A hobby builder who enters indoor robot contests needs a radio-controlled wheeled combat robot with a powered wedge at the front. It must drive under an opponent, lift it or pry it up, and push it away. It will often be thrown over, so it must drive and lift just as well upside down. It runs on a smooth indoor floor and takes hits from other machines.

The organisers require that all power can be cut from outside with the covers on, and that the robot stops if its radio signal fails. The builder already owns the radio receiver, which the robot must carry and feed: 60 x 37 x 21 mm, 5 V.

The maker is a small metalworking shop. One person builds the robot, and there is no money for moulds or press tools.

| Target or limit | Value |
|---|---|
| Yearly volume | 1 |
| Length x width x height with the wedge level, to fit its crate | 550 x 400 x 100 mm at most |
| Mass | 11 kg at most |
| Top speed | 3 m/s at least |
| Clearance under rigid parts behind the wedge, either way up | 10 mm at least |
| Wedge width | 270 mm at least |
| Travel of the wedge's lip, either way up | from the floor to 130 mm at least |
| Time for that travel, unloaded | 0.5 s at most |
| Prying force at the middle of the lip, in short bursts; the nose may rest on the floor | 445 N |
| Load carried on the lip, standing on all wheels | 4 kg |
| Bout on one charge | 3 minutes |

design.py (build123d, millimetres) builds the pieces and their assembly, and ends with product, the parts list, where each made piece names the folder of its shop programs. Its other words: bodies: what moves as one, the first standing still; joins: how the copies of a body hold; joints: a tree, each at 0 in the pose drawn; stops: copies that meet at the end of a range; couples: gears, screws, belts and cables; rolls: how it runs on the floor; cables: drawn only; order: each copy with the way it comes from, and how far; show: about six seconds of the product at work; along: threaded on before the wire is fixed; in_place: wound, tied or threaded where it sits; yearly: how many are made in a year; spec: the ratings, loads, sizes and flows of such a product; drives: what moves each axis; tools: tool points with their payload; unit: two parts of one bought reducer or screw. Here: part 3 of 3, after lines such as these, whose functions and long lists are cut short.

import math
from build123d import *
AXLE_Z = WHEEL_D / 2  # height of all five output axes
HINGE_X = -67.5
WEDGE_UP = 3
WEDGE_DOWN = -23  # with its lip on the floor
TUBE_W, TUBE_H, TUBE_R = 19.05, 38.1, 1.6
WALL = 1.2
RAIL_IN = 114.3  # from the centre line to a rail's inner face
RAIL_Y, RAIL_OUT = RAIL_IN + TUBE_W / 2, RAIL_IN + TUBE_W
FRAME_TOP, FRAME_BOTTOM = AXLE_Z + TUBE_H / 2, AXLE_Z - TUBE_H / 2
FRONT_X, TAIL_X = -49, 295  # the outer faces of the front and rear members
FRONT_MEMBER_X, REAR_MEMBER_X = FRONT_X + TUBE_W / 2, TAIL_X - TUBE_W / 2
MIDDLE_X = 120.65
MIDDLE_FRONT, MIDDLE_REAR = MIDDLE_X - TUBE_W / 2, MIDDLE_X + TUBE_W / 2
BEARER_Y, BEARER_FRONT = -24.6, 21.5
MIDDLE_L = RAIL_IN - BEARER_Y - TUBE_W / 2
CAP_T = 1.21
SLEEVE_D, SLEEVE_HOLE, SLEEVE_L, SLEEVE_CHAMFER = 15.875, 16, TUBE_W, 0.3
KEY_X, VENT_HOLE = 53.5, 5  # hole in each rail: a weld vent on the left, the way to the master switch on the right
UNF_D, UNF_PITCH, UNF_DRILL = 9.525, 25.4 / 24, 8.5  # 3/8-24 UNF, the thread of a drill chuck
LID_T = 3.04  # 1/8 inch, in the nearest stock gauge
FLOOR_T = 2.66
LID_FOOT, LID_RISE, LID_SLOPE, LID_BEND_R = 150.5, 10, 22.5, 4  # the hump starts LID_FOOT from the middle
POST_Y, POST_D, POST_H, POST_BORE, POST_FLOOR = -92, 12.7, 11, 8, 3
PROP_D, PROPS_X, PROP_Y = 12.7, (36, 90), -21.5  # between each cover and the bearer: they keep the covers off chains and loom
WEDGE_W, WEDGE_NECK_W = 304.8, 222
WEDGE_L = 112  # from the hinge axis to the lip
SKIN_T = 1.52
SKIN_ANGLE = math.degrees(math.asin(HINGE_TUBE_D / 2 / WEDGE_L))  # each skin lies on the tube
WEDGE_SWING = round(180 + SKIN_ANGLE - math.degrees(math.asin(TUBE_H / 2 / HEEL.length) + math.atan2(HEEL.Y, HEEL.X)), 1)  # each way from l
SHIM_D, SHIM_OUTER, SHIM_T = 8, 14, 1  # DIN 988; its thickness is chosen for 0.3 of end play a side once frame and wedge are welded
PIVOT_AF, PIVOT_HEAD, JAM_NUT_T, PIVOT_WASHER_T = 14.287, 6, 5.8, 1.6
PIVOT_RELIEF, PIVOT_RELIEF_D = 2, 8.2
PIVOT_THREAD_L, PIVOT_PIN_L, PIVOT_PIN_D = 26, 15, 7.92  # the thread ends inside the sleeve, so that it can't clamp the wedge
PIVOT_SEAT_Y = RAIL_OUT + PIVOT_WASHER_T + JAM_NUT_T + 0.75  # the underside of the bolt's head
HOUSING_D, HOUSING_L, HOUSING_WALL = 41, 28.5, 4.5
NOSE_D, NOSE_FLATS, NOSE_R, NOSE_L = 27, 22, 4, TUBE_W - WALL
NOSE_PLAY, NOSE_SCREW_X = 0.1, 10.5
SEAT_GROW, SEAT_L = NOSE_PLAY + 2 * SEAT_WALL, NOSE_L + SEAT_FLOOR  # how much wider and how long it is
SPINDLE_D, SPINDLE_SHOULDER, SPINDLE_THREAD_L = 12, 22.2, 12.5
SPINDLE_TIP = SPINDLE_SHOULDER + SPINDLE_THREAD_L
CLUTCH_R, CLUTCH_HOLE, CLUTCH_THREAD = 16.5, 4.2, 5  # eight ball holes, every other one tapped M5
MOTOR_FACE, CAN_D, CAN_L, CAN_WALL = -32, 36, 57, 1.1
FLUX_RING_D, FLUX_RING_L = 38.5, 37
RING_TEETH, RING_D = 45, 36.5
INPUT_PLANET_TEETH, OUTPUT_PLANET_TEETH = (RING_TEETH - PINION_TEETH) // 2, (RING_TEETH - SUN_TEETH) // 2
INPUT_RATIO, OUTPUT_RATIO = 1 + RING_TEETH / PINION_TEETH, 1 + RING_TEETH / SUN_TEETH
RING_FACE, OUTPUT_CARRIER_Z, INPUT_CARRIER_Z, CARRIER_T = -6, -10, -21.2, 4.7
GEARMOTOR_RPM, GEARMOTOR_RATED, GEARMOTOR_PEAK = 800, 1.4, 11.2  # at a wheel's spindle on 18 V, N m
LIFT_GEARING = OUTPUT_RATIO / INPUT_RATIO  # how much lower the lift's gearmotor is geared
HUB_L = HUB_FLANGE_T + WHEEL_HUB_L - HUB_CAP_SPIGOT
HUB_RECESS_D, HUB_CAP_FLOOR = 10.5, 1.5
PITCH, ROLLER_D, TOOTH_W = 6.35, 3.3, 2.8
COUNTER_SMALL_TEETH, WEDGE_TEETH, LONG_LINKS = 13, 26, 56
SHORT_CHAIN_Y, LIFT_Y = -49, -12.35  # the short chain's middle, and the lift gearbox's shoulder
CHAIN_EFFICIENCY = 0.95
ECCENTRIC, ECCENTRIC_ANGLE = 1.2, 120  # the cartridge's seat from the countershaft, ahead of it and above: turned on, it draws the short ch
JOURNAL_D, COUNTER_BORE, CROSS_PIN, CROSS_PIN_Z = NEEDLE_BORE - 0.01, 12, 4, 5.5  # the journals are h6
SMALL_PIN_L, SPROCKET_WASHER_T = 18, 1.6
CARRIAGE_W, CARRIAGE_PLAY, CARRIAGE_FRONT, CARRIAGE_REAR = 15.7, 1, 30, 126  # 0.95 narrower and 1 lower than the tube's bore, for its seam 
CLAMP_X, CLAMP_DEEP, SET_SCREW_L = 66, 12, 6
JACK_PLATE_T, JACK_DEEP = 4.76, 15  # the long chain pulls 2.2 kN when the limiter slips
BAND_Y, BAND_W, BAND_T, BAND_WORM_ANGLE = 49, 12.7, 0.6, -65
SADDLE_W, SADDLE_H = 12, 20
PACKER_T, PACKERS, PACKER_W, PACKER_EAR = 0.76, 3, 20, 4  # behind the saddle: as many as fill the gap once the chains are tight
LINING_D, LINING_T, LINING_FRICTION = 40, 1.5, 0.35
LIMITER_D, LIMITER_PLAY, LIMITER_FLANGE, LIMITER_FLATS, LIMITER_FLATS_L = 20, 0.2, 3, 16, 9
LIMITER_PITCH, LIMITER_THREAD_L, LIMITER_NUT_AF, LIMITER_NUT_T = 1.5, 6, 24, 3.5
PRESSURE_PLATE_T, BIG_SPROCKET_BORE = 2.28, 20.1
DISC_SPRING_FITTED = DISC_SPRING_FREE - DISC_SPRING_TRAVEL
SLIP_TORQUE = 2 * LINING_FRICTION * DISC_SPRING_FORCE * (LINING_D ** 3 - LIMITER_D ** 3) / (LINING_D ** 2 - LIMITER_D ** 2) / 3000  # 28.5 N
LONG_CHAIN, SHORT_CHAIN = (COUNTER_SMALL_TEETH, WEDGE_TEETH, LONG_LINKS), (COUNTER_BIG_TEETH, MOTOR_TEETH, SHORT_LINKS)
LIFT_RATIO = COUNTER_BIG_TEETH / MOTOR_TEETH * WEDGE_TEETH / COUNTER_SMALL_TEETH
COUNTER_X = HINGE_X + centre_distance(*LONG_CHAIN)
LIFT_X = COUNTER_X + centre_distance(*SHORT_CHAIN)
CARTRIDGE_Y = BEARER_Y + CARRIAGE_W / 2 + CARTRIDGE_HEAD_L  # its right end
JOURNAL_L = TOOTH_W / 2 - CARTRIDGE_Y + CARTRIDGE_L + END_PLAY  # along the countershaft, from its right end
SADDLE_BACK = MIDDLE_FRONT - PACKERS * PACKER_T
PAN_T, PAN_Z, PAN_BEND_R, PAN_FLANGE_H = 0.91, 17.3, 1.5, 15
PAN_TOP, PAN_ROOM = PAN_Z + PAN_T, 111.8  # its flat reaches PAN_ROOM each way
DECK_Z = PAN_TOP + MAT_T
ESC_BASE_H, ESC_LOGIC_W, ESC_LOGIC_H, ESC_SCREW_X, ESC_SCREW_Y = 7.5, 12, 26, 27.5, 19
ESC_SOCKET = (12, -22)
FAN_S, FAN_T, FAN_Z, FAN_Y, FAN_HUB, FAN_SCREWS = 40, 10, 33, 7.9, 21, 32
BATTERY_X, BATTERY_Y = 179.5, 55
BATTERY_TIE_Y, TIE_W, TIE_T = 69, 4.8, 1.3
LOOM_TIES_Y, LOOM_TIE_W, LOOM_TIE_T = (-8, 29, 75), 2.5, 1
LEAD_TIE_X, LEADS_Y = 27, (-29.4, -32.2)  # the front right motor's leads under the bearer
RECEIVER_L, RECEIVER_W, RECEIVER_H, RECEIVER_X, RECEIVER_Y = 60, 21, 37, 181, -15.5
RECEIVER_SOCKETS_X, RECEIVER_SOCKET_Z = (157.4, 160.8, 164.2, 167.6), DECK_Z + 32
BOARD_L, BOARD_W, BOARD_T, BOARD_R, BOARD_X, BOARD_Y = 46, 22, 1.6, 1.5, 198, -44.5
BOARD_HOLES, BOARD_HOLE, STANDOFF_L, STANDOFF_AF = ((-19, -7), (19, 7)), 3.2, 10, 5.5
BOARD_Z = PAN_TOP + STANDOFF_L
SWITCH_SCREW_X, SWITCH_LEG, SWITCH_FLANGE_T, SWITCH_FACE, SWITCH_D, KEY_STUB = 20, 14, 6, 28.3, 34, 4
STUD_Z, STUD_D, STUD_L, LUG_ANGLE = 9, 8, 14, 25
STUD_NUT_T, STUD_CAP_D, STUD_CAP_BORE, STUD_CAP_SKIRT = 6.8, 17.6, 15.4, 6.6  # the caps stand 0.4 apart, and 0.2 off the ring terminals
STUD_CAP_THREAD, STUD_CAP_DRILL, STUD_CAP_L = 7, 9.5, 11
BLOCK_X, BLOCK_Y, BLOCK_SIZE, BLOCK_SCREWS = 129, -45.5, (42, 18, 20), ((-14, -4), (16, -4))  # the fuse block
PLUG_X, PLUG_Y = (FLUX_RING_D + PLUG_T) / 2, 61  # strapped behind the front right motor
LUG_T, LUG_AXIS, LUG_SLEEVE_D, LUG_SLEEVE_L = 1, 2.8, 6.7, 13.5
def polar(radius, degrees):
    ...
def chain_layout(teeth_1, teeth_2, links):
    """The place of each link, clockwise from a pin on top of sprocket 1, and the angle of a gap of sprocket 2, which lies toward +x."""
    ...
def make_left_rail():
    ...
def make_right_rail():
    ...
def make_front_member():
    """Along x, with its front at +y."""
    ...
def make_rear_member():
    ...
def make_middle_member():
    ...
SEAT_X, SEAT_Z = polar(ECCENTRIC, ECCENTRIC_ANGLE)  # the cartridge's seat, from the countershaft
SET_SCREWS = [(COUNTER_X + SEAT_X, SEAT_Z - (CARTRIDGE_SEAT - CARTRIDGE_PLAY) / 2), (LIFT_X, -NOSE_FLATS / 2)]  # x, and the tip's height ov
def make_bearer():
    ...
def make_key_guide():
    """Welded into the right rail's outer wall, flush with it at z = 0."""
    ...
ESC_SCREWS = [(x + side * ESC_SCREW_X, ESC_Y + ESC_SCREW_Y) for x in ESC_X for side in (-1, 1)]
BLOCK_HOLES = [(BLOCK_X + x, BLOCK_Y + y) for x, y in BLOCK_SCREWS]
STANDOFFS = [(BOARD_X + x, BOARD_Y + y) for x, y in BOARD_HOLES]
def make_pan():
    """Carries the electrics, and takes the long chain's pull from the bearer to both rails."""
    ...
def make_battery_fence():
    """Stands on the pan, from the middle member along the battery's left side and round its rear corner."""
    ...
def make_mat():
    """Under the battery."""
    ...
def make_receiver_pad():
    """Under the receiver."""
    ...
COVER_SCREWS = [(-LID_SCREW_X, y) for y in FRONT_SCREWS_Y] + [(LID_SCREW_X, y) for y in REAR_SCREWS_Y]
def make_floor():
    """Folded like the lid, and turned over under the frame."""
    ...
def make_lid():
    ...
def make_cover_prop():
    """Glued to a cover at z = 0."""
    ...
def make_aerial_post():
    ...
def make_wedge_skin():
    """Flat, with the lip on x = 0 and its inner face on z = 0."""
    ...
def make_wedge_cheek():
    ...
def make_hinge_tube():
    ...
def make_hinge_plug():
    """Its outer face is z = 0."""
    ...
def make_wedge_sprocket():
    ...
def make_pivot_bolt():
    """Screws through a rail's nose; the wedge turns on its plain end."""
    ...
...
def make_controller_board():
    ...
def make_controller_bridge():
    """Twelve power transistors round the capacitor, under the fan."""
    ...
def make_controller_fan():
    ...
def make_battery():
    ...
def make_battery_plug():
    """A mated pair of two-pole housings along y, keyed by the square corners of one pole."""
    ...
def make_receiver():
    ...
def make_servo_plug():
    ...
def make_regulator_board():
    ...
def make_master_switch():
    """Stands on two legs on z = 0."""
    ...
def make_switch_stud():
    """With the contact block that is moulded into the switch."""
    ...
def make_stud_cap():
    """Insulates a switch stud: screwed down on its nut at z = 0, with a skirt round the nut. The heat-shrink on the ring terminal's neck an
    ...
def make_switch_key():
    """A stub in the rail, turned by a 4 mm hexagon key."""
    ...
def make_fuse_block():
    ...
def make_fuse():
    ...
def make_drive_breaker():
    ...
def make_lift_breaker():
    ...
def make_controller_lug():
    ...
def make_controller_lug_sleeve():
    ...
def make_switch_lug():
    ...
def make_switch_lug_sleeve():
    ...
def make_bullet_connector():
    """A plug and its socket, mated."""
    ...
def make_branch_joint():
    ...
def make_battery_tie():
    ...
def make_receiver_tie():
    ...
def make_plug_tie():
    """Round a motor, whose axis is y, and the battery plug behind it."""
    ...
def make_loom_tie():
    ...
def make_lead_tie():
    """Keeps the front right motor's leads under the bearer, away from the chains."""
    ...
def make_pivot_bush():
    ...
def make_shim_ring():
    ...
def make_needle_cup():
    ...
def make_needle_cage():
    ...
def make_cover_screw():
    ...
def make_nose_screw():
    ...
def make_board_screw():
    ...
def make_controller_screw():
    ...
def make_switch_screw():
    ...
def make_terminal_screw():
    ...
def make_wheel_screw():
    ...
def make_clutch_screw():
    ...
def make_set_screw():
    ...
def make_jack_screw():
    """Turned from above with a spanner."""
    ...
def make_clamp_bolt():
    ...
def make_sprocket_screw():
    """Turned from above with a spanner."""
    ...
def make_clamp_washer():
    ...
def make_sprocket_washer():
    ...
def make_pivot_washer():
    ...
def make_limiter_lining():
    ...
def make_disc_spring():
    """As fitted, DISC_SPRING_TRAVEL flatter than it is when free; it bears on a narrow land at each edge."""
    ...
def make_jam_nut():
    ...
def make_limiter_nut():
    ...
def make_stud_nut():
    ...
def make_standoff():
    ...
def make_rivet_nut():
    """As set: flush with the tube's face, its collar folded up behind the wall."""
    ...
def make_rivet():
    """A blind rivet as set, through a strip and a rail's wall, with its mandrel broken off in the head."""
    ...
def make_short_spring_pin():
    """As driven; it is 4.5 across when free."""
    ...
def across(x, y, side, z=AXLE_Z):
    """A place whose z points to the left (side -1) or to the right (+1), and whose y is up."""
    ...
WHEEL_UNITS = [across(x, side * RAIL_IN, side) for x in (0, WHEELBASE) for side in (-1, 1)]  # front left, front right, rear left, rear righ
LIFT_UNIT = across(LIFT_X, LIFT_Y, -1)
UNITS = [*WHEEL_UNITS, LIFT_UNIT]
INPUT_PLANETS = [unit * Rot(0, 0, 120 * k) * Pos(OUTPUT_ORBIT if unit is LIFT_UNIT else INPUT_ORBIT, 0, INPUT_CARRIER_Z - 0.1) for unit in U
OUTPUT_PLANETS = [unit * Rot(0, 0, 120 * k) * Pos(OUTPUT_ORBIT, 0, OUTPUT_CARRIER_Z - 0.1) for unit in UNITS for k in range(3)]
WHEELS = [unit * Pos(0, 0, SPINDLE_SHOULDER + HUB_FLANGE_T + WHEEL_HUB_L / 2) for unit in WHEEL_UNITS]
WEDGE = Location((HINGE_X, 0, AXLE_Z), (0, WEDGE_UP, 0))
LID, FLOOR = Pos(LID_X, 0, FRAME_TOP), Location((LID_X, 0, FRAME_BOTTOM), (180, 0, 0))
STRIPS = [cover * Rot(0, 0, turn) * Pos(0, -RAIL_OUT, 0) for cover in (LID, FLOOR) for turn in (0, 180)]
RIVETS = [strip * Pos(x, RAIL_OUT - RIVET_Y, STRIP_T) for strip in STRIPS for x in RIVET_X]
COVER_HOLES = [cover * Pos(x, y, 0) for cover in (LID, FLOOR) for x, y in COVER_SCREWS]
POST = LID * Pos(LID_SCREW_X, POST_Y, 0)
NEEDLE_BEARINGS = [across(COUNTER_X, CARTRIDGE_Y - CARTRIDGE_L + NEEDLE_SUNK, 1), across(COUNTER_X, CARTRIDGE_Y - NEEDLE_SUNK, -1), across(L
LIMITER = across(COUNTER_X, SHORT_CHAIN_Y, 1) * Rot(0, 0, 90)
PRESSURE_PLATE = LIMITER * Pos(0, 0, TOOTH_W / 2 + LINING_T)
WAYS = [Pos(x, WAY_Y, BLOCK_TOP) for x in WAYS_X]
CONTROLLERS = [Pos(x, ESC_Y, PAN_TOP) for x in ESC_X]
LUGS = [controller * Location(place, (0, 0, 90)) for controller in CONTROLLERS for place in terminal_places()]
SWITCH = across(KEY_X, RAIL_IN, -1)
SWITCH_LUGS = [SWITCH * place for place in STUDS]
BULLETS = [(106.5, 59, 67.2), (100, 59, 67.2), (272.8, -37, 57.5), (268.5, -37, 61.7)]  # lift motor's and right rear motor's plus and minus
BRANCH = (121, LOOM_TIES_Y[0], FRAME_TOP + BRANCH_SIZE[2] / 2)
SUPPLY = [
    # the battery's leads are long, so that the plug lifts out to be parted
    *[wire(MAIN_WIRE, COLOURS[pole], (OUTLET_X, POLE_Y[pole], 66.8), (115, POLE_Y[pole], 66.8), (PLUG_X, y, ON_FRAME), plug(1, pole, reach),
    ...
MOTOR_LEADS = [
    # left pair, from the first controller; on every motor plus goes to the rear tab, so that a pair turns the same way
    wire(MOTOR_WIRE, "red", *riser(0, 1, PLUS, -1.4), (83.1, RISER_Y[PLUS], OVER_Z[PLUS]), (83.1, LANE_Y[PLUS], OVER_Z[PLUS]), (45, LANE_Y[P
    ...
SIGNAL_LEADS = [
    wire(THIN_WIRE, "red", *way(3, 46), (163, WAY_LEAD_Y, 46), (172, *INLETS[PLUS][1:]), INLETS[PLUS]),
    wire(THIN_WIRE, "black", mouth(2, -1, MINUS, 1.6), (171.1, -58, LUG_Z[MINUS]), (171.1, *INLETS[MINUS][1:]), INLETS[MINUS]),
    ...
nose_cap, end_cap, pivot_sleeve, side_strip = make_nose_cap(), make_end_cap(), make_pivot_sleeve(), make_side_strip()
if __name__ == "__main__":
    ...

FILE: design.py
    rivet_nut, rivet = make_rivet_nut(), make_rivet()
    wedge_skin, wedge_cheek, hinge_plug, pivot_bush, pivot_bolt, jam_nut = make_wedge_skin(), make_wedge_cheek(), make_hinge_plug(), make_pivot_bush(), make_pivot_bolt(), make_jam_nut()
    gear_housing, motor_plate, case_screws, ring_gear, spindle_bush, spindle = make_gear_housing(), make_motor_plate(), make_case_screws(), make_ring_gear(), make_spindle_bush(), make_spindle()
    first_carrier, input_planet, lift_planet, output_planet = make_first_carrier(), make_input_planet(), make_lift_planet(), make_output_planet()
    motor_can, motor_screws, brush_cap, motor_tabs, motor_rotor = make_motor_can(), make_motor_screws(), make_brush_cap(), make_motor_tabs(), make_motor_rotor()
    wheel_hub, wheel_centre, wheel_tread, wheel_screw = make_wheel_hub(), make_wheel_centre(), make_wheel_tread(), make_wheel_screw()
    gearbox_seat, hub_cap, cover_prop, saddle_packer = make_gearbox_seat(), make_hub_cap(), make_cover_prop(), make_saddle_packer()
    needle_cup, needle_cage, shim_ring, pivot_washer = make_needle_cup(), make_needle_cage(), make_shim_ring(), make_pivot_washer()
    limiter_lining, set_screw, drive_breaker = make_limiter_lining(), make_set_screw(), make_drive_breaker()
    controller_case, controller_terminals, controller_board = make_controller_case(), make_controller_terminals(), make_controller_board()
    controller_bridge, controller_fan, controller_lug, controller_lug_sleeve = make_controller_bridge(), make_controller_fan(), make_controller_lug(), make_controller_lug_sleeve()
    switch_lug, switch_lug_sleeve, stud_nut, standoff, servo_plug = make_switch_lug(), make_switch_lug_sleeve(), make_stud_nut(), make_standoff(), make_servo_plug()
    switch_stud, stud_cap, bullet_connector, loom_tie = make_switch_stud(), make_stud_cap(), make_bullet_connector(), make_loom_tie()
    cover_screw, nose_screw, clutch_screw, board_screw = make_cover_screw(), make_nose_screw(), make_clutch_screw(), make_board_screw()
    controller_screw, switch_screw, terminal_screw = make_controller_screw(), make_switch_screw(), make_terminal_screw()
    sides = (-1, 1)
    assembly = Compound(children=[
        Location((HINGE_X, -RAIL_Y, AXLE_Z)) * make_left_rail(),  # Left rail-1
        Location((HINGE_X, RAIL_Y, AXLE_Z)) * make_right_rail(),  # Right rail-1
        Location((FRONT_MEMBER_X, 0, AXLE_Z), (0, 0, 90)) * make_front_member(),  # Front member-1
        Location((REAR_MEMBER_X, 0, AXLE_Z), (0, 0, 90)) * make_rear_member(),  # Rear member-1
        Location((MIDDLE_X, RAIL_IN - MIDDLE_L, AXLE_Z), (0, 0, 90)) * make_middle_member(),  # Middle member-1
        Location((BEARER_FRONT, BEARER_Y, AXLE_Z)) * make_bearer(),  # Bearer-1
        *[Location((HINGE_X, side * RAIL_Y, AXLE_Z)) * nose_cap for side in sides],  # Nose cap
        *[Location((x - CAP_T, y, AXLE_Z), (0, 90, 0)) * end_cap for x, y in ((TAIL_X, -RAIL_Y), (TAIL_X, RAIL_Y), (BEARER_FRONT, BEARER_Y))],  # End cap
        *[across(HINGE_X, side * RAIL_OUT, side) * pivot_sleeve for side in sides],  # Pivot sleeve
        across(KEY_X, RAIL_OUT, 1) * make_key_guide(),  # Key guide-1
        Location((0, 0, PAN_Z)) * make_pan(),  # Pan-1
        Location((0, 0, PAN_TOP)) * make_battery_fence(),  # Battery fence-1
        Location((BATTERY_X, BATTERY_Y, PAN_TOP)) * make_mat(),  # Mat-1
        Location((RECEIVER_X, RECEIVER_Y, PAN_TOP)) * make_receiver_pad(),  # Receiver pad-1
        *[place * rivet_nut for place in (*COVER_HOLES, POST)],  # Rivet nut

        LID * make_lid(),  # Lid-1
        FLOOR * make_floor(),  # Floor-1
        *[place * side_strip for place in STRIPS],  # Side strip
        *[place * rivet for place in RIVETS],  # Rivet
        *[cover * Pos(x, y, thickness) * cover_screw for cover, thickness in ((LID, LID_T), (FLOOR, FLOOR_T)) for x, y in COVER_SCREWS],  # Cover screw
        POST * Pos(0, 0, LID_T + POST_FLOOR) * cover_screw,  # Cover screw-15
        *[Location((x, PROP_Y, AXLE_Z + side * (TUBE_H / 2 + LID_RISE)), (90 + 90 * side, 0, 0)) * cover_prop for side in (1, -1) for x in PROPS_X],  # Cover prop
        POST * Pos(0, 0, LID_T) * make_aerial_post(),  # Aerial post-1

        WEDGE * Rot(90, 0, 0) * make_hinge_tube(),  # Hinge tube-1
        *[WEDGE * Rot(turn, 0, 0) * Location((-WEDGE_L, 0, 0), (0, -SKIN_ANGLE, 0)) * wedge_skin for turn in (0, 180)],  # Wedge skin
        *[WEDGE * across(-WEDGE_L, y, -1, 0) * wedge_cheek for y in (SKIN_T - WEDGE_W / 2, WEDGE_W / 2)],  # Wedge cheek
        *[across(HINGE_X, side * WEDGE_NECK_W / 2, side) * hinge_plug for side in sides],  # Hinge plug
        *[across(HINGE_X, side * WEDGE_NECK_W / 2, side) * pivot_bush for side in sides],  # Pivot bush
        *[across(HINGE_X, side * (RAIL_IN - SHIM_T), side) * shim_ring for side in sides],  # Shim ring
        across(HINGE_X, 0, 1) * Rot(0, 0, chain_layout(*LONG_CHAIN)[1]) * make_wedge_sprocket(),  # Wedge sprocket-1
        *[across(HINGE_X, side * PIVOT_SEAT_Y, side) * pivot_bolt for side in sides],  # Pivot bolt
        *[across(HINGE_X, side * RAIL_OUT, side) * pivot_washer for side in sides],  # Pivot washer
        *[across(HINGE_X, side * (RAIL_OUT + PIVOT_WASHER_T), side) * Rot(0, 0, 30) * jam_nut for side in sides],  # Jam nut

        *[unit * gear_housing for unit in UNITS],  # Gear housing
        *[unit * motor_plate for unit in UNITS],  # Motor plate
        *[unit * case_screws for unit in UNITS],  # Case screws
        *[unit * ring_gear for unit in UNITS],  # Ring gear
        *[unit * spindle_bush for unit in UNITS],  # Spindle bush
        *[unit * spindle for unit in UNITS],  # Spindle
        *[unit * first_carrier for unit in WHEEL_UNITS],  # First carrier
        LIFT_UNIT * make_lift_carrier(),  # Lift carrier-1

        *[place * input_planet for place in INPUT_PLANETS[:-3]],  # Input planet
        *[place * lift_planet for place in INPUT_PLANETS[-3:]],  # Lift planet
        *[place * output_planet for place in OUTPUT_PLANETS],  # Output planet
        *[unit * motor_can for unit in UNITS],  # Motor can
        *[unit * motor_screws for unit in UNITS],  # Motor screws
        *[unit * brush_cap for unit in UNITS],  # Brush cap
        *[unit * motor_tabs for unit in UNITS],  # Motor tabs
        *[unit * motor_rotor for unit in WHEEL_UNITS],  # Motor rotor
        LIFT_UNIT * make_lift_rotor(),  # Lift rotor-1
        *[unit * Pos(*polar(CLUTCH_R, 45 + 90 * k), 0) * clutch_screw for unit in UNITS for k in range(4)],  # Clutch screw
        *[unit * gearbox_seat for unit in WHEEL_UNITS],  # Gearbox seat
        *[unit * Pos(side * NOSE_SCREW_X, 0, SEAT_L - 0.04) * nose_screw for unit in WHEEL_UNITS for side in sides],  # Nose screw

        *[unit * Pos(0, 0, SPINDLE_SHOULDER) * wheel_hub for unit in WHEEL_UNITS],  # Wheel hub
        *[place * wheel_centre for place in WHEELS],  # Wheel centre
        *[place * wheel_tread for place in WHEELS],  # Wheel tread
        *[unit * Pos(0, 0, SPINDLE_SHOULDER + HUB_L) * hub_cap for unit in WHEEL_UNITS],  # Hub cap
        *[unit * Pos(0, 0, SPINDLE_SHOULDER + HUB_L + HUB_CAP_FLOOR) * wheel_screw for unit in WHEEL_UNITS],  # Wheel screw

        Location((COUNTER_X, BEARER_Y, AXLE_Z)) * make_carriage(),  # Carriage-1
        Location((MIDDLE_REAR, BEARER_Y, AXLE_Z), (0, 90, 0)) * make_jack_plate(),  # Jack plate-1
        Location((MIDDLE_REAR + JACK_PLATE_T, BEARER_Y, AXLE_Z), (0, 90, 0)) * make_jack_screw(),  # Jack screw-1
        Location((CLAMP_X, BEARER_Y, FRAME_TOP)) * make_clamp_washer(),  # Clamp washer-1
        Location((CLAMP_X, BEARER_Y, FRAME_TOP + 1)) * make_clamp_bolt(),  # Clamp bolt-1
        across(COUNTER_X + SEAT_X, CARTRIDGE_Y, -1, AXLE_Z + SEAT_Z) * Rot(0, 0, ECCENTRIC_ANGLE) * make_bearing_cartridge(),  # Bearing cartridge-1
        *[Location((x, BEARER_Y, AXLE_Z + tip - SET_SCREW_L), (180, 0, 0)) * set_screw for x, tip in SET_SCREWS],  # Set screw
        *[place * needle_cup for place in NEEDLE_BEARINGS],  # Needle cup
        *[place * needle_cage for place in NEEDLE_BEARINGS],  # Needle cage
        across(COUNTER_X, TOOTH_W / 2, -1) * Rot(0, 0, 90) * make_countershaft(),  # Countershaft-1
        across(COUNTER_X, 0, -1) * Rot(0, 0, 90) * make_small_counter_sprocket(),  # Small counter sprocket-1
        LIMITER * make_big_counter_sprocket(),  # Big counter sprocket-1
        *[LIMITER * Pos(0, 0, z) * limiter_lining for z in (-TOOTH_W / 2 - LINING_T, TOOTH_W / 2)],  # Limiter lining
        PRESSURE_PLATE * make_pressure_plate(),  # Pressure plate-1
        PRESSURE_PLATE * Pos(0, 0, PRESSURE_PLATE_T) * make_disc_spring(),  # Disc spring-1
        PRESSURE_PLATE * Pos(0, 0, PRESSURE_PLATE_T + DISC_SPRING_FITTED) * make_limiter_nut(),  # Limiter nut-1
        Location((COUNTER_X, -CROSS_PIN_Z, AXLE_Z + SMALL_PIN_L / 2), (0, 0, 90)) * make_short_spring_pin(),  # Short spring pin-1
        across(LIFT_X, SHORT_CHAIN_Y, 1) * Rot(0, 0, 180 - chain_layout(*SHORT_CHAIN)[1]) * make_motor_sprocket(),  # Motor sprocket-1
        across(LIFT_X, SHORT_CHAIN_Y - TOOTH_W / 2, -1) * make_sprocket_washer(),  # Sprocket washer-1
        across(LIFT_X, SHORT_CHAIN_Y - TOOTH_W / 2 - SPROCKET_WASHER_T, -1) * make_sprocket_screw(),  # Sprocket screw-1
        across(COUNTER_X, 0, 1) * make_long_chain(),  # Long chain-1
        across(COUNTER_X, SHORT_CHAIN_Y, -1) * make_short_chain(),  # Short chain-1
        across(LIFT_X, BAND_Y + SADDLE_W / 2, -1) * make_saddle(),  # Saddle-1
        *[Location((SADDLE_BACK + k * PACKER_T, BAND_Y, AXLE_Z), (90, 90, 0)) * saddle_packer for k in range(PACKERS)],  # Saddle packer
        Location((LIFT_X, BAND_Y, AXLE_Z)) * make_clamp_band(),  # Clamp band-1
        Location((LIFT_X, BAND_Y, AXLE_Z), (0, BAND_WORM_ANGLE, 0)) * Pos(0, 0, FLUX_RING_D / 2 + BAND_T) * make_clamp_worm(),  # Clamp worm-1

        *[place * controller_case for place in CONTROLLERS],  # Controller case
        *[place * controller_terminals for place in CONTROLLERS],  # Controller terminals
        *[place * controller_board for place in CONTROLLERS],  # Controller board
        *[place * controller_bridge for place in CONTROLLERS],  # Controller bridge
        *[place * Pos(0, FAN_Y, FAN_Z) * controller_fan for place in CONTROLLERS],  # Controller fan
        *[Location((x, y, PAN_Z), (180, 0, 0)) * controller_screw for x, y in (*ESC_SCREWS, *BLOCK_HOLES)],  # Controller screw
        *[place * controller_lug for place in LUGS],  # Controller lug
        *[place * controller_lug_sleeve for place in LUGS],  # Controller lug sleeve
        *[place * Pos(0, 0, LUG_T) * terminal_screw for place in LUGS],  # Terminal screw
        Location((BATTERY_X, BATTERY_Y, DECK_Z)) * make_battery(),  # Battery-1
        Location((0, BATTERY_TIE_Y, 0)) * make_battery_tie(),  # Battery tie-1
        Location((PLUG_X, PLUG_Y, AXLE_Z)) * make_battery_plug(),  # Battery plug-1
        Location((0, PLUG_Y, AXLE_Z)) * make_plug_tie(),  # Plug tie-1
        Location((BLOCK_X, BLOCK_Y, PAN_TOP)) * make_fuse_block(),  # Fuse block-1
        WAYS[0] * make_lift_breaker(),  # Lift breaker-1
        *[place * drive_breaker for place in WAYS[1:3]],  # Drive breaker
        WAYS[3] * make_fuse(),  # Fuse-1
        SWITCH * make_master_switch(),  # Master switch-1
        *[place * switch_stud for place in SWITCH_LUGS],  # Switch stud
        SWITCH * make_switch_key(),  # Switch key-1
        *[across(KEY_X + side * SWITCH_SCREW_X, RAIL_IN + WALL, 1) * switch_screw for side in sides],  # Switch screw
        *[place * switch_lug for place in SWITCH_LUGS],  # Switch lug
        *[place * switch_lug_sleeve for place in SWITCH_LUGS],  # Switch lug sleeve
        *[place * Pos(0, 0, LUG_T) * stud_nut for place in SWITCH_LUGS],  # Stud nut
        *[place * Pos(0, 0, LUG_T + STUD_NUT_T) * stud_cap for place in SWITCH_LUGS],  # Stud cap
        Location((RECEIVER_X, RECEIVER_Y, DECK_Z)) * make_receiver(),  # Receiver-1
        Location((RECEIVER_X, RECEIVER_Y, DECK_Z)) * make_receiver_tie(),  # Receiver tie-1
        *[across(x, RECEIVER_Y - RECEIVER_W / 2, -1, RECEIVER_SOCKET_Z) * servo_plug for x in RECEIVER_SOCKETS_X],  # Servo plug
        *[place * Location((*ESC_SOCKET, ESC_LOGIC_H), (0, 0, 90)) * servo_plug for place in CONTROLLERS],  # Servo plug
        Location((BOARD_X, BOARD_Y, BOARD_Z)) * make_regulator_board(),  # Regulator board-1
        *[Location((x, y, PAN_TOP)) * standoff for x, y in STANDOFFS],  # Standoff
        *[Location((x, y, PAN_Z), (180, 0, 0)) * board_screw for x, y in STANDOFFS],  # Board screw
        *[Location((x, y, BOARD_Z + BOARD_T)) * board_screw for x, y in STANDOFFS],  # Board screw
        *[Location(place, (90, 0, 0)) * bullet_connector for place in BULLETS],  # Bullet connector
        Location(BRANCH) * make_branch_joint(),  # Branch joint-1
        *[Location((MIDDLE_X, y, AXLE_Z)) * loom_tie for y in LOOM_TIES_Y],  # Loom tie
        Location((LEAD_TIE_X, BEARER_Y, AXLE_Z), (180, 0, 90)) * make_lead_tie(),  # Lead tie-1
    ])


def copies(piece, *numbers):
    return [f"{piece}-{n}" for n in numbers]


def made(piece, material, finish, **more):
    return {piece: {"folder": piece.lower().replace(" ", "_"), "material": material, "finish": finish, **more}}


def bought(name, material, finish, grams, **more):
    return {"bought": name, "material": material, "finish": finish, "grams": grams, **more}


def thread(male, d, pitch, start, end):
    return {"male": male, "d": d, "pitch": pitch, "from": list(start), "to": list(end)}


def hinge(name, on, place, **more):
    return {"name": name, "type": "hinge", "on": on, "moves": name, "at": list(place.position), "axis": [0, 1, 0], **more}


def put(names, way, travel):
    return {"put": [names] if isinstance(names, str) else names, "from": list(way), "travel": travel}


def path(names, *moves):
    return {"put": [names] if isinstance(names, str) else names, "path": [list(move) for move in moves]}


CARRIERS, ROTORS = [*copies("First carrier", 1, 2, 3, 4), "Lift carrier-1"], [*copies("Motor rotor", 1, 2, 3, 4), "Lift rotor-1"]
FIRST_PLANETS, SECOND_PLANETS = [*copies("Input planet", *range(1, 13)), *copies("Lift planet", 1, 2, 3)], copies("Output planet", *range(1, 16))
FIRST_STAGES = [(INPUT_RATIO, INPUT_PLANET_TEETH)] * 4 + [(OUTPUT_RATIO, OUTPUT_PLANET_TEETH)]  # each gearbox's ratio and planets' teeth


def gearmotor(n):
    """The copies that make up one drill gearmotor."""
    whole = ["Gear housing", "Motor plate", "Case screws", "Ring gear", "Spindle bush", "Spindle", "Motor can", "Motor screws", "Brush cap", "Motor tabs"]
    return [f"{piece}-{n}" for piece in whole] + [CARRIERS[n - 1], ROTORS[n - 1]] + FIRST_PLANETS[3 * n - 3:3 * n] + SECOND_PLANETS[3 * n - 3:3 * n]


TUBE, COVER, BAR, WHITE = "structural steel S355", "aluminium 5052-H32", "aluminium 6061-T6", "white paint"
GEARMOTOR = "drill gearmotor 18 V, 550 motor, two-stage planetary gearbox: 24:1, 800 rpm, 11 N m stalled; or with the 9-tooth pinion 36:1, 533 rpm, 17 N m stalled"
CONTROLLER = "speed controller for brushed motors, 6 to 30 V, 120 A, 150 A for 2 s, reversing, pulse input with failsafe, with fan"
MASTER_SWITCH = "battery master switch, 100 A, 500 A for 10 s, 24 V, M8 studs, turned by a 4 mm hexagon key"
NEEDLE_BEARING = "drawn cup needle bearing HK1210, 12 x 16 x 10"
HOSE_CLAMP = "worm-drive hose clamp 40 to 63, band 12.7"
CASTOR_WHEEL = "castor wheel 89 x 32, grey rubber on polypropylene, plain bore 15.875"
WHEEL_NAMES = ["front left wheel", "front right wheel", "rear left wheel", "rear right wheel"]
OUTPUTS = [*WHEEL_NAMES, "lift spindle"]  # what each gearmotor's spindle turns with
MOTORS = ["front left", "front right", "rear left", "rear right", "lift"]
LEFT, RIGHT, AHEAD, BEHIND, ABOVE, BELOW = (0, -1, 0), (0, 1, 0), (-1, 0, 0), (1, 0, 0), (0, 0, 1), (0, 0, -1)
OUTWARD = [LEFT, RIGHT, LEFT, RIGHT, LEFT]  # the way each spindle points
LIMITER_STACK = ["Limiter lining-1", "Big counter sprocket-1", "Limiter lining-2", "Pressure plate-1", "Disc spring-1", "Limiter nut-1"]
BLADES = ["Lift breaker-1", *copies("Drive breaker", 1, 2), "Fuse-1"]
WITHDRAWN = SPINDLE_TIP + 0.5
WEDGE_RANGE = [side * WEDGE_SWING - WEDGE_UP for side in (-1, 1)]
LIP = list((WEDGE * Pos(-WEDGE_L, 0, 0)).position)

product = {
    "name": "Wedge combat robot",
    "yearly": 1,
    "pieces": {
        **made("Left rail", TUBE, WHITE), **made("Right rail", TUBE, WHITE), **made("Front member", TUBE, WHITE), **made("Rear member", TUBE, WHITE),
        **made("Middle member", TUBE, WHITE), **made("Bearer", TUBE, WHITE), **made("Nose cap", TUBE, WHITE), **made("End cap", TUBE, WHITE),
        **made("Pivot sleeve", TUBE, WHITE, threads=[thread(False, UNF_D, UNF_PITCH, (0, 0, 0), (0, 0, -SLEEVE_L))]),
        **made("Key guide", TUBE, WHITE), **made("Pan", TUBE, WHITE), **made("Battery fence", TUBE, WHITE),
        **made("Mat", "rubber", "black rubber"), **made("Receiver pad", "rubber", "black rubber"), **made("Saddle", "rubber", "black rubber"), **made("Saddle packer", "PC", "clear"),
        **made("Lid", COVER, "aluminium"), **made("Floor", COVER, "aluminium"), **made("Side strip", COVER, "aluminium"),
        **made("Cover prop", BAR, "aluminium"), **made("Aerial post", "acetal (POM)", "black plastic"),
        **made("Hinge tube", TUBE, WHITE), **made("Wedge skin", TUBE, WHITE), **made("Wedge cheek", TUBE, WHITE), **made("Hinge plug", TUBE, WHITE), **made("Wedge sprocket", TUBE, WHITE),
        **made("Pivot bolt", "alloy steel 42CrMo4", "zinc steel", threads=[thread(True, UNF_D, UNF_PITCH, (0, 0, -PIVOT_RELIEF), (0, 0, -PIVOT_THREAD_L))]),
        **made("Gearbox seat", BAR, "aluminium"), **made("Wheel hub", "brass C360", "brass"), **made("Hub cap", "brass C360", "brass"),
        **made("Carriage", BAR, "aluminium"), **made("Jack plate", TUBE, WHITE), **made("Bearing cartridge", "steel C45", "steel"), **made("Pressure plate", TUBE, "steel"),
        **made("Countershaft", "case-hardening steel 16MnCr5", "steel", threads=[thread(True, LIMITER_D, LIMITER_PITCH, (0, 0, JOURNAL_L), (0, 0, JOURNAL_L + LIMITER_THREAD_L))]),
        **made("Small counter sprocket", "steel C45", "blackened steel"), **made("Big counter sprocket", "steel C45", "blackened steel"),
        **made("Motor sprocket", "case-hardening steel 16MnCr5", "steel"),
        **made("Regulator board", "FR4", "green plastic"),
        **made("Stud cap", "acetal (POM)", "black plastic", threads=[thread(False, STUD_D, 1.25, (0, 0, 0), (0, 0, STUD_CAP_THREAD))]),

        "Gear housing": bought(GEARMOTOR, "PA6-GF30", "#c9b98a plastic", 23, threads=[
            *[thread(False, 3, 0.5, (side * NOSE_SCREW_X, 0, NOSE_L), (side * NOSE_SCREW_X, 0, NOSE_L - 12)) for side in (-1, 1)],
            *[thread(False, CLUTCH_THREAD, 0.8, (*polar(CLUTCH_R, 45 + 90 * k), 0), (*polar(CLUTCH_R, 45 + 90 * k), -HOUSING_WALL)) for k in range(4)]]),
        "Motor plate": bought(GEARMOTOR, "PA6-GF30", "#c9b98a plastic", 7),
        "Case screws": bought(GEARMOTOR, "steel", "blackened steel", 2),
        "Ring gear": bought(GEARMOTOR, "sintered steel", "grey steel", 38),
        "Spindle bush": bought(GEARMOTOR, "sintered bronze", "bronze", 13),
        "Spindle": bought(GEARMOTOR, "hardened steel", "steel", 52, threads=[
            thread(True, UNF_D, UNF_PITCH, (0, 0, SPINDLE_TIP), (0, 0, SPINDLE_SHOULDER)), thread(False, 5, 0.8, (0, 0, SPINDLE_TIP), (0, 0, SPINDLE_SHOULDER))]),
        "First carrier": bought(GEARMOTOR, "sintered steel", "grey steel", 21),
        "Lift carrier": bought(GEARMOTOR, "sintered steel", "grey steel", 21),
        "Input planet": bought(GEARMOTOR, "sintered steel", "steel", 3),
        "Lift planet": bought(GEARMOTOR, "sintered steel", "steel", 5),
        "Output planet": bought(GEARMOTOR, "sintered steel", "steel", 5),
        "Motor can": bought(GEARMOTOR, "steel", "zinc steel", 145),
        "Motor screws": bought(GEARMOTOR, "steel", "zinc steel", 0.8),
        "Brush cap": bought(GEARMOTOR, "PBT-GF30", "black plastic", 9),
        "Motor tabs": bought(GEARMOTOR, "brass", "brass", 0.2),
        "Motor rotor": bought(GEARMOTOR, "steel and copper", "copper", 80),
        "Lift rotor": bought(GEARMOTOR, "steel and copper", "copper", 78),
        "Wheel centre": bought(CASTOR_WHEEL, "PP", "#8f989c plastic", 65),
        "Wheel tread": bought(CASTOR_WHEEL, "rubber", "#808384 rubber", 90),
        "Long chain": bought("heavy roller chain ANSI 25H, 4.8 kN, 56 pitches, with connecting link", "steel", "grey steel", 60),
        "Short chain": bought("heavy roller chain ANSI 25H, 4.8 kN, 30 pitches, with connecting link", "steel", "grey steel", 32),
        "Limiter lining": bought("friction lining for a torque limiter, 40 x 20.2 x 1.5, friction 0.35 dry", "moulded phenolic friction material", "brown plastic", 2.7),
        "Disc spring": bought("disc spring 40 x 20.4 x 1.5, 2.65 high when free, 2620 N at its fitted 1.79", "spring steel 51CrV4", "phosphated, dark grey", 10.95),
        "Limiter nut": bought("thin lock nut M20x1.5, hexagon 24, 3.5 thick, steel", "steel", "zinc steel", 5, threads=[thread(False, LIMITER_D, LIMITER_PITCH, (0, 0, 0), (0, 0, LIMITER_NUT_T))]),
        "Pivot bush": bought("flanged sintered bush 8 x 12 x 12, flange 16 x 2", "sintered bronze", "bronze", 6),
        "Shim ring": bought("shim ring 8 x 14 x 1, steel, DIN 988", "steel strip, cold rolled", "steel", 0.814),
        "Needle cup": bought(NEEDLE_BEARING, "case-hardened sheet steel", "bright steel", 2.53),
        "Needle cage": bought(NEEDLE_BEARING, "bearing steel 100Cr6 needles in a steel cage", "bright steel", 2.07),
        "Clamp band": bought(HOSE_CLAMP, "stainless steel 304", "stainless steel", 11, flexible=True),
        "Clamp worm": bought(HOSE_CLAMP, "stainless steel 304", "stainless steel", 8),

        "Controller case": bought(CONTROLLER, "ABS", "black plastic", 40, threads=[thread(False, 3, 0.5, (side * ESC_SCREW_X, ESC_SCREW_Y, 0), (side * ESC_SCREW_X, ESC_SCREW_Y, ESC_BASE_H)) for side in (-1, 1)]),
        "Controller terminals": bought(CONTROLLER, "brass", "tin", 6, threads=[thread(False, 4, 0.7, (x, y, z), (x, y, z - 6)) for x, y, z in terminal_places()]),
        "Controller board": bought(CONTROLLER, "FR4", "green plastic", 15),
        "Controller bridge": bought(CONTROLLER, "copper and epoxy", "dark grey plastic", 28),
        "Controller fan": bought(CONTROLLER, "PBT-GF30", "black plastic", 17),
        "Battery": bought("NiMH battery pack 18 V 3 Ah, 15 high-rate sub-C cells, 0.07 ohm, 60 A, 150 A for 5 s, with a slow 80 A fuse link, foam-wrapped", "nickel-metal hydride cells in foam", "white plastic", 1000),
        "Battery plug": bought("battery connector pair EC5, 2 poles, keyed, 120 A", "PA6", "blue plastic", 14),
        "Fuse block": bought("bussed fuse holder block, four ways for MINI blades, 100 A, 32 V, with flying leads", "PA6-GF30", "black plastic", 22,
                             threads=[thread(False, 3, 0.5, (x, y, 0), (x, y, 9)) for x, y in BLOCK_SCREWS]),
        "Drive breaker": bought("MINI blade circuit breaker 30 A, 24 V, thermal, self-resetting", "steel and bimetal", "tin", 3),
        "Lift breaker": bought("MINI blade circuit breaker 15 A, 24 V, thermal, self-resetting", "steel and bimetal", "tin", 3),
        "Fuse": bought("MINI blade fuse 2 A, 32 V", "PA66 and zinc", "grey plastic", 0.6),
        "Master switch": bought(MASTER_SWITCH, "PA6-GF30", "black plastic", 40, threads=[thread(False, 4, 0.7, (side * SWITCH_SCREW_X, 0, 0), (side * SWITCH_SCREW_X, 0, 10)) for side in (-1, 1)]),
        "Switch stud": bought(MASTER_SWITCH, "copper", "copper", 11, threads=[thread(True, STUD_D, 1.25, (0, 0, STUD_L), (0, 0, 0))]),
        "Switch key": bought(MASTER_SWITCH, "PA6-GF30", "red plastic", 4),
        "Receiver": bought("radio-control receiver, 75 MHz PCM with failsafe, 5 V 20 mA", "ABS", "black plastic", 35),
        "Servo plug": bought("servo lead plug, 3 poles, 2.54 pitch, keyed", "PA6", "black plastic", 0.5),
        "Controller lug": bought("crimp ring terminal M4, yellow, 4-6 mm2", "copper, tinned", "tin", 1.5),
        "Controller lug sleeve": bought("crimp ring terminal M4, yellow, 4-6 mm2", "pvc", "yellow plastic", 0.2),
        "Switch lug": bought("crimp ring terminal M8, yellow, 4-6 mm2", "copper, tinned", "tin", 2.2),
        "Switch lug sleeve": bought("crimp ring terminal M8, yellow, 4-6 mm2", "pvc", "yellow plastic", 0.2),
        "Bullet connector": bought("crimp bullet connector pair, 4 mm, blue, 1.5-2.5 mm2", "brass in pvc", "blue plastic", 1.6),
        "Branch joint": bought("solder splice connector in heat-shrink, one wire to three", "copper in polyolefin", "black plastic", 3),
        "Battery tie": bought("nylon cable tie, 4.8 wide, 370 long", "pa66", "natural white nylon", 2.5),
        "Receiver tie": bought("nylon cable tie, 4.8 wide, 250 long", "pa66", "natural white nylon", 1.7),
        "Plug tie": bought("releasable nylon cable tie, 4.8 wide, 200 long", "pa66", "black plastic", 1.4),
        "Loom tie": bought("nylon cable tie, 2.5 wide, 160 long", "pa66", "black plastic", 0.5),
        "Lead tie": bought("nylon cable tie, 2.5 wide, 140 long", "pa66", "black plastic", 0.4),

        "Rivet nut": bought("blind rivet nut M4, countersunk head, sheet 0.5-3, steel", "zinc steel", "zinc steel", 1.1, set=True, threads=[thread(False, 4, 0.7, (0, 0, -4), (0, 0, -10))]),
        "Rivet": bought("blind rivet ISO 15977 4 x 6, dome head, aluminium", "aluminium", "aluminium", 0.5, set=True),
        "Jam nut": bought("jam nut 3/8-24 UNF", "steel", "zinc steel", 5, threads=[thread(False, UNF_D, UNF_PITCH, (0, 0, 0), (0, 0, JAM_NUT_T))]),
        "Pivot washer": bought("plain washer for 3/8, 9.9 x 15.9 x 1.6", "steel", "zinc steel", 1.5),
        "Wheel screw": bought("left-hand button head screw M5 x 30", "steel", "zinc steel", 5.5, threads=[thread(True, 5, 0.8, (0, 0, 0), (0, 0, -30))]),
        "Sprocket screw": bought("left-hand hexagon head screw M5 x 16", "steel", "zinc steel", 3.9, threads=[thread(True, 5, 0.8, (0, 0, 0), (0, 0, -16))]),
        "Sprocket washer": bought("plain washer 5.3 x 12.7 x 1.6", "steel", "zinc steel", 1.3),
        "Short spring pin": bought("slotted spring pin ISO 8752 4 x 18, heavy duty, 11.24 kN", "spring steel", "oiled spring steel", 1.1),
        "Standoff": bought("hexagon standoff M3 x 10, female-female, 5.5 across flats, brass", "brass", "brass", 1.7, threads=[thread(False, 3, 0.5, (0, 0, 0), (0, 0, STANDOFF_L))]),
        "Cover screw": {"bought": "ISO7380 M4x16", "finish": "zinc steel"}, "Nose screw": {"bought": "ISO10642 M3x12"}, "Clutch screw": {"bought": "ISO4026 M5x6"}, "Set screw": {"bought": "ISO4026 M5x6"},
        "Controller screw": {"bought": "ISO7380 M3x8"}, "Board screw": {"bought": "ISO7380 M3x5"}, "Switch screw": {"bought": "ISO7380 M4x10"},
        "Terminal screw": {"bought": "ISO7380 M4x6"}, "Stud nut": {"bought": "ISO4032 M8"}, "Jack screw": {"bought": "ISO4017 M6x20"},
        "Clamp bolt": {"bought": "ISO4017 M5x12", "finish": "blackened steel"}, "Clamp washer": {"bought": "ISO7089 M5"},
    },
    "bodies": {
        "frame": ["Left rail-1", "Right rail-1"],
        "wedge": ["Hinge tube-1", "Wedge sprocket-1", *[f"{piece}-{n}" for piece in ("Wedge skin", "Wedge cheek", "Hinge plug", "Pivot bush") for n in (1, 2)]],
        **{name: [f"{piece}-{n}" for piece in ("Spindle", "Wheel hub", "Wheel centre", "Wheel tread", "Hub cap", "Wheel screw")] for n, name in enumerate(WHEEL_NAMES, 1)},
        "countershaft": ["Countershaft-1", "Small counter sprocket-1", "Short spring pin-1", *LIMITER_STACK],  # with the limiter holding
        "lift spindle": ["Spindle-5", "Motor sprocket-1", "Sprocket washer-1", "Sprocket screw-1"],
        **{f"{motor} carrier": [carrier] for motor, carrier in zip(MOTORS, CARRIERS)},
        **{f"{motor} rotor": [rotor] for motor, rotor in zip(MOTORS, ROTORS)},
        **{f"{stage} planet {n}": [copy] for stage, planets in (("input", FIRST_PLANETS), ("output", SECOND_PLANETS)) for n, copy in enumerate(planets, 1)},
        "master switch": ["Switch key-1"],
    },
    "joins": [
        # frame and wedge: TIG
        *[[f"{member} member-1", f"{side} rail-1", "weld"] for member in ("Front", "Rear") for side in ("Left", "Right")],
        ["Middle member-1", "Right rail-1", "weld"], ["Bearer-1", "Middle member-1", "weld"], ["Pan-1", "Bearer-1", "weld"], ["End cap-3", "Bearer-1", "weld"],
        ["Key guide-1", "Right rail-1", "weld"], ["Battery fence-1", "Pan-1", "weld"], ["Battery fence-1", "Middle member-1", "weld"],
        *[[piece, f"{side} rail-1", "weld"] for n, side in enumerate(("Left", "Right"), 1) for piece in (f"Nose cap-{n}", f"End cap-{n}", f"Pivot sleeve-{n}", "Pan-1")],
        *[[piece, "Hinge tube-1", "weld"] for piece in ("Wedge sprocket-1", *copies("Hinge plug", 1, 2), *copies("Wedge skin", 1, 2))],
        *[[cheek, skin, "weld"] for cheek in copies("Wedge cheek", 1, 2) for skin in copies("Wedge skin", 1, 2)],
        ["Wedge skin-1", "Wedge skin-2", "weld"],
        *[[f"Rivet nut-{n}", "Front member-1" if n in (1, 2, 3, 4, 8, 9, 10, 11) else "Rear member-1", "crimp"] for n in range(1, 16)],
        *[[f"Pivot bush-{n}", f"Hinge plug-{n}", "press"] for n in (1, 2)],
        *[[f"Needle cup-{n}", "Bearing cartridge-1", "press"] for n in (1, 2)], ["Needle cup-3", "Carriage-1", "press"],
        *[[f"Wheel hub-{n}", f"Wheel centre-{n}", "press"] for n in (1, 2, 3, 4)],
        ["Short spring pin-1", "Countershaft-1", "press"], ["Short spring pin-1", "Small counter sprocket-1", "press"],
        ["Mat-1", "Pan-1", "glue"], ["Receiver pad-1", "Pan-1", "glue"], ["Saddle-1", "Motor can-5", "glue"],
        *[[f"Cover prop-{n}", "Lid-1" if n <= 2 else "Floor-1", "glue"] for n in (1, 2, 3, 4)],
        ["Clamp band-1", "Motor can-5", "clamp"], ["Clamp band-1", "Middle member-1", "clamp"],
        ["Battery tie-1", "Battery-1", "tie"], ["Battery tie-1", "Pan-1", "tie"], ["Receiver tie-1", "Receiver-1", "tie"], ["Receiver tie-1", "Pan-1", "linked"],
        *[[f"Loom tie-{n}", "Middle member-1", "tie"] for n in (1, 2, 3)], ["Lead tie-1", "Bearer-1", "tie"], ["Plug tie-1", "Motor can-2", "tie"], ["Plug tie-1", "Battery plug-1", "tie"],
        # plugs, breakers and fuse are held by their spring contacts and pull out by hand
        *[[f"Servo plug-{n}", "Receiver-1" if n <= 4 else f"Controller case-{n - 4}", "press"] for n in range(1, 8)], *[[copy, "Fuse block-1", "press"] for copy in BLADES],
        # wheel hubs, the motor's sprocket, the limiter's nut, and the cover, nose, clutch, set, wheel, sprocket, jack and clamp screws also have threadlocker, which is not listed
    ],
    "joints": [
        hinge("wedge", "frame", WEDGE, range=WEDGE_RANGE),  # past the floor it lifts the robot's nose; upside down, that half is the lifting stroke
        *[hinge(name, "frame", unit) for name, unit in zip(OUTPUTS, UNITS)],
        hinge("countershaft", "frame", Pos(COUNTER_X, BEARER_Y, AXLE_Z)),
        *[hinge(f"{motor} carrier", "frame", unit * Pos(0, 0, OUTPUT_CARRIER_Z)) for motor, unit in zip(MOTORS, UNITS)],
        *[hinge(f"{motor} rotor", "frame", unit * Pos(0, 0, MOTOR_FACE)) for motor, unit in zip(MOTORS, UNITS)],
        *[hinge(f"input planet {k + 1}", f"{MOTORS[k // 3]} carrier", place) for k, place in enumerate(INPUT_PLANETS)],
        *[hinge(f"output planet {k + 1}", OUTPUTS[k // 3], place) for k, place in enumerate(OUTPUT_PLANETS)],
        hinge("master switch", "frame", SWITCH, range=[0, 90], holds_by=["Switch key-1", "Master switch-1"]),
    ],
    "stops": [{"joint": "wedge", "at": end, "between": [skin, "Left rail-1"]} for end, skin in zip(WEDGE_RANGE, copies("Wedge skin", 2, 1))],  # the right wing meets its rail too
    "couples": [
        {"follows": "countershaft", "drive": "wedge", "between": ["Small counter sprocket-1", "Wedge sprocket-1"], "belt": "Long chain-1"},
        {"follows": "lift spindle", "drive": "countershaft", "between": ["Motor sprocket-1", "Big counter sprocket-1"], "belt": "Short chain-1"},
        *[{"follows": f"{motor} carrier", "drive": OUTPUTS[k], "ratio": OUTPUT_RATIO, "between": [CARRIERS[k], f"Spindle-{k + 1}"], "unit": True} for k, motor in enumerate(MOTORS)],
        *[{"follows": f"{motor} rotor", "drive": f"{motor} carrier", "ratio": FIRST_STAGES[k][0], "between": [ROTORS[k], CARRIERS[k]], "unit": True} for k, motor in enumerate(MOTORS)],
        *[{"follows": f"input planet {k + 1}", "drive": f"{MOTORS[k // 3]} carrier", "ratio": -RING_TEETH / FIRST_STAGES[k // 3][1],
           "between": [copy, CARRIERS[k // 3]], "unit": True} for k, copy in enumerate(FIRST_PLANETS)],
        *[{"follows": f"output planet {k + 1}", "drive": OUTPUTS[k // 3], "ratio": -RING_TEETH / OUTPUT_PLANET_TEETH,
           "between": [copy, f"Spindle-{k // 3 + 1}"], "unit": True} for k, copy in enumerate(SECOND_PLANETS)],
    ],
    "drives": [
        # the two wheels of a side share a controller, and steer by skidding; each is listed as a drive of its own
        # the peak is the gearmotor's on 18 V; with a whole side stalled the battery's sag leaves 7 N m, and the tyres slip at 1
        *[{"joint": name, "by": [f"Motor can-{n}", ROTORS[n - 1]], "rated": GEARMOTOR_RATED, "peak": GEARMOTOR_PEAK, "speed": 6 * GEARMOTOR_RPM} for n, name in enumerate(WHEEL_NAMES, 1)],
        # the limiter sets the peak: it slips at 44 A, and the sagging battery gives the stalled motor 48 A
        {"joint": "wedge", "by": ["Motor can-5", "Lift rotor-1"], "rated": round(GEARMOTOR_RATED * LIFT_GEARING * LIFT_RATIO * CHAIN_EFFICIENCY, 1),
         "peak": round(SLIP_TORQUE * WEDGE_TEETH / COUNTER_SMALL_TEETH * CHAIN_EFFICIENCY), "speed": round(6 * GEARMOTOR_RPM / LIFT_GEARING / LIFT_RATIO)},
    ],
    "tools": [{"on": "Wedge skin-1", "at": LIP, "payload_kg": 45.4}],
    "rolls": {"along": list(AHEAD), "wheels": [[name, f"Wheel tread-{n}"] for n, name in enumerate(WHEEL_NAMES, 1)]},
    # 18 V rail, 10 AWG: battery, with its 80 A link > plug > master switch, which is the stop circuit > fuse block > in 12 AWG, each controller's front terminals
    #   30 A breaker > controller 1 > both left motors; 15 A breaker > controller 2 > lift motor; 30 A breaker > controller 3 > both right motors
    #   the motors hang on the rear terminals, in 14 AWG; a lone lead's end is folded double in its ring terminal
    #   a wheel motor takes 6 A at wheel slip, and the lift 41 A at 445 N: 65 A in all; the battery sags, so that a stalled side takes 79 A, and all five motors 129 A
    #   a breaker opens within 3 s of a stall, or of the limiter slipping, and closes again by itself; the other drives and the radio go on
    #   each controller feeds its own fan (0.05 A), brakes by shorting its motors, and stops them when its pulses fail
    # 5 V rail: regulator board (0.5 A, with its own resettable fuse), fed through the 2 A fuse in 22 AWG > receiver (0.02 A) > a three-core pulse lead to each controller, drawn as one wire
    # There are no brakes, encoders or sensors.
    "cables": [*SUPPLY, *MOTOR_LEADS, *SIGNAL_LEADS],
    "order": [
        {"put": ["Left rail-1"]},
        put("Pivot sleeve-1", LEFT, 25), put("Nose cap-1", AHEAD, 20), put("End cap-1", BEHIND, 10),

        put(["Front member-1", "Rear member-1"], RIGHT, 20),
        {"group": "right rail", "steps": [{"put": ["Right rail-1"]}, put("Pivot sleeve-2", RIGHT, 25), put("Nose cap-2", AHEAD, 20), put("End cap-2", BEHIND, 10), put("Key guide-1", LEFT, 20),
                                          put("Middle member-1", LEFT, 20), put("Bearer-1", LEFT, 20), put("End cap-3", AHEAD, 10)]},
        put("@right rail", ABOVE, 50),
        put("Pan-1", BELOW, 30), put("Battery fence-1", ABOVE, 50),
        put(copies("Rivet nut", *range(1, 8), 15), ABOVE, 15), put(copies("Rivet nut", *range(8, 15)), BELOW, 15),
        put(["Mat-1", "Receiver pad-1"], ABOVE, 50),
        {"group": "carriage", "steps": [{"put": ["Carriage-1"]}, put(["Needle cup-3", "Needle cage-3"], LEFT, 12)]},
        path("@carriage", (MIDDLE_REAR - CARRIAGE_FRONT + 2, 0, 0), (0, 0, 50)),
        path("Jack plate-1", (5, 0, 0), (0, 0, 50)), put("Jack screw-1", BEHIND, 30), put("Clamp washer-1", ABOVE, 10), put("Clamp bolt-1", ABOVE, 20),
        {"group": "cartridge", "steps": [{"put": ["Bearing cartridge-1"]}, *[put([f"Needle cup-{n}", f"Needle cage-{n}"], way, 12) for n, way in ((1, LEFT), (2, RIGHT))]]},
        put("@cartridge", RIGHT, 31), put("Set screw-1", BELOW, 15),
        {"group": "countershaft", "steps": [{"put": ["Countershaft-1"]}, *[put(copy, RIGHT, 60) for copy in LIMITER_STACK]]},  # the nut is set on the bench, with a torque wrench
        path("@countershaft", (0, -JOURNAL_L - 2, 0), (0, 0, 60)), path("Small counter sprocket-1", (0, 12, 0), (0, 0, 50)), put("Short spring pin-1", ABOVE, 25),
        *[{"group": f"{motor} gearmotor", "steps": [{"put": gearmotor(n)}, put(copies("Clutch screw", *range(4 * n - 3, 4 * n + 1)), OUTWARD[n - 1], 25),
                                                    *([put("Saddle-1", BEHIND, 10)] if motor == "lift" else [])]} for n, motor in enumerate(MOTORS, 1)],
        path("@lift gearmotor", (0, WITHDRAWN - 2, 0), (-6, 0, 0), (0, 0, 60)), put("Set screw-2", BELOW, 15),
        path("Motor sprocket-1", (0, -14, 0), (0, 0, 40)), put("Sprocket washer-1", LEFT, 5), put("Sprocket screw-1", LEFT, 20),
        {"group": "wedge", "steps": [{"put": ["Hinge tube-1"]}, put("Wedge sprocket-1", RIGHT, 120), put("Hinge plug-1", LEFT, 15), put("Hinge plug-2", RIGHT, 15),
                                     put("Wedge skin-2", AHEAD, 120), put("Wedge cheek-1", LEFT, 10), put("Wedge cheek-2", RIGHT, 10), put("Wedge skin-1", ABOVE, 40),
                                     put("Pivot bush-1", LEFT, 15), put("Pivot bush-2", RIGHT, 15)]},
        put("@wedge", AHEAD, 50), put(copies("Shim ring", 1, 2), ABOVE, 30),
        *[step for n, way in ((1, LEFT), (2, RIGHT)) for step in (
            {"group": f"pivot {n}", "steps": [{"put": [f"Pivot bolt-{n}"]}, put(f"Jam nut-{n}", OUTWARD[n], 45), put(f"Pivot washer-{n}", OUTWARD[n], 45)]}, put(f"@pivot {n}", way, 45))],
        {"group": "master switch", "steps": [{"put": ["Master switch-1", "Switch stud-1", "Switch stud-2", "Switch key-1"]},
                                             *[step for n in (1, 2) for step in (put([f"Switch lug-{n}", f"Switch lug sleeve-{n}"], LEFT, 20), put(f"Stud nut-{n}", LEFT, 20), put(f"Stud cap-{n}", LEFT, 20))]]},
        path("@master switch", (0, -KEY_STUB - 0.5, 0), (-15, 0, 0), (0, 0, 60)), put(copies("Switch screw", 1, 2), RIGHT, 30),
        *[step for n, motor in enumerate(MOTORS[:4], 1) for step in (
            put(f"Gearbox seat-{n}", OUTWARD[n - 1], 25), path(f"@{motor} gearmotor", (0, -OUTWARD[n - 1][1] * WITHDRAWN, 0), (0, 0, 60)), put(copies("Nose screw", 2 * n - 1, 2 * n), OUTWARD[n - 1], 15))],
        # the chains are closed by their connecting links; only now are cartridge, jack screw and clamp bolt set and tightened
        *[{"put": [f"{chain} chain-1"], "in_place": "wound"} for chain in ("Short", "Long")],
        *[put(f"Saddle packer-{n}", ABOVE, 45) for n in range(1, PACKERS + 1)],
        {"put": ["Clamp band-1"], "in_place": "wound"}, put("Clamp worm-1", ABOVE, 30),  # one hose clamp, opened, passed round and screwed shut
        *[put([f"Controller {part}-{n}" for part in ("case", "terminals", "board", "bridge", "fan")], ABOVE, 60) for n in (1, 2, 3)],
        put("Fuse block-1", ABOVE, 60), put(copies("Controller screw", *range(1, 9)), BELOW, 15),
        *[step for first in (2, 1) for step in (
            *[put([f"Controller lug-{n}", f"Controller lug sleeve-{n}"], ABOVE, 50) for n in range(first, 13, 2)], put(copies("Terminal screw", *range(first, 13, 2)), ABOVE, 50))],
        put(copies("Standoff", 1, 2), ABOVE, 50), put(copies("Board screw", 1, 2), BELOW, 15), put("Regulator board-1", ABOVE, 50), put(copies("Board screw", 3, 4), ABOVE, 50),
        put("Receiver-1", ABOVE, 50), {"put": ["Receiver tie-1"], "in_place": "tied"},
        put(copies("Servo plug", 1, 2, 3, 4), LEFT, 15), put(copies("Servo plug", 5, 6, 7), ABOVE, 30),
        put("Battery-1", ABOVE, 60), {"put": ["Battery tie-1"], "in_place": "tied"},
        put("Battery plug-1", ABOVE, 40), put([*copies("Bullet connector", 1, 2, 4), "Branch joint-1"], ABOVE, 20), put("Bullet connector-3", RIGHT, 35),
        {"put": [*copies("Loom tie", 1, 2, 3), "Lead tie-1", "Plug tie-1"], "in_place": "tied"}, put(BLADES, ABOVE, 30),
        put(copies("Side strip", 1, 2), ABOVE, 20), put(copies("Rivet", *range(1, 7)), ABOVE, 15),
        put(copies("Side strip", 3, 4), BELOW, 20), put(copies("Rivet", *range(7, 13)), BELOW, 15),
        {"group": "floor", "steps": [{"put": ["Floor-1"]}, put(copies("Cover prop", 3, 4), ABOVE, 15)]}, put("@floor", BELOW, 30), put(copies("Cover screw", *range(8, 15)), BELOW, 20),
        {"group": "lid", "steps": [{"put": ["Lid-1"]}, put(copies("Cover prop", 1, 2), BELOW, 15)]}, put("@lid", ABOVE, 30), put("Aerial post-1", ABOVE, 15), put(copies("Cover screw", *range(1, 8), 15), ABOVE, 30),
        *[step for n in (1, 2, 3, 4) for step in (
            {"group": f"wheel {n}", "steps": [{"put": [f"Wheel centre-{n}", f"Wheel tread-{n}"]}, put(f"Wheel hub-{n}", OUTWARD[n], 40)]},
            put(f"@wheel {n}", OUTWARD[n - 1], 20), put(f"Hub cap-{n}", OUTWARD[n - 1], 10), put(f"Wheel screw-{n}", OUTWARD[n - 1], 35))],
    ],
    "show": [
        {"move": {"wedge": WEDGE_DOWN - WEDGE_UP}, "seconds": 0.7},
        {"move": {"roll": 300}, "seconds": 1.3},
        {"move": {"wedge": 75}, "seconds": 0.9},
        {"move": {"roll": 450}, "seconds": 0.9},
        {"move": {"wedge": 0}, "seconds": 0.7},
        {"move": {"roll": 0}, "seconds": 1.5},
    ],
    "spec": {"grams": 9100, "volts": 18, "loads": [{"on": "Wedge skin-1", "newtons": 445, "way": list(BELOW), "at": LIP}]},
}
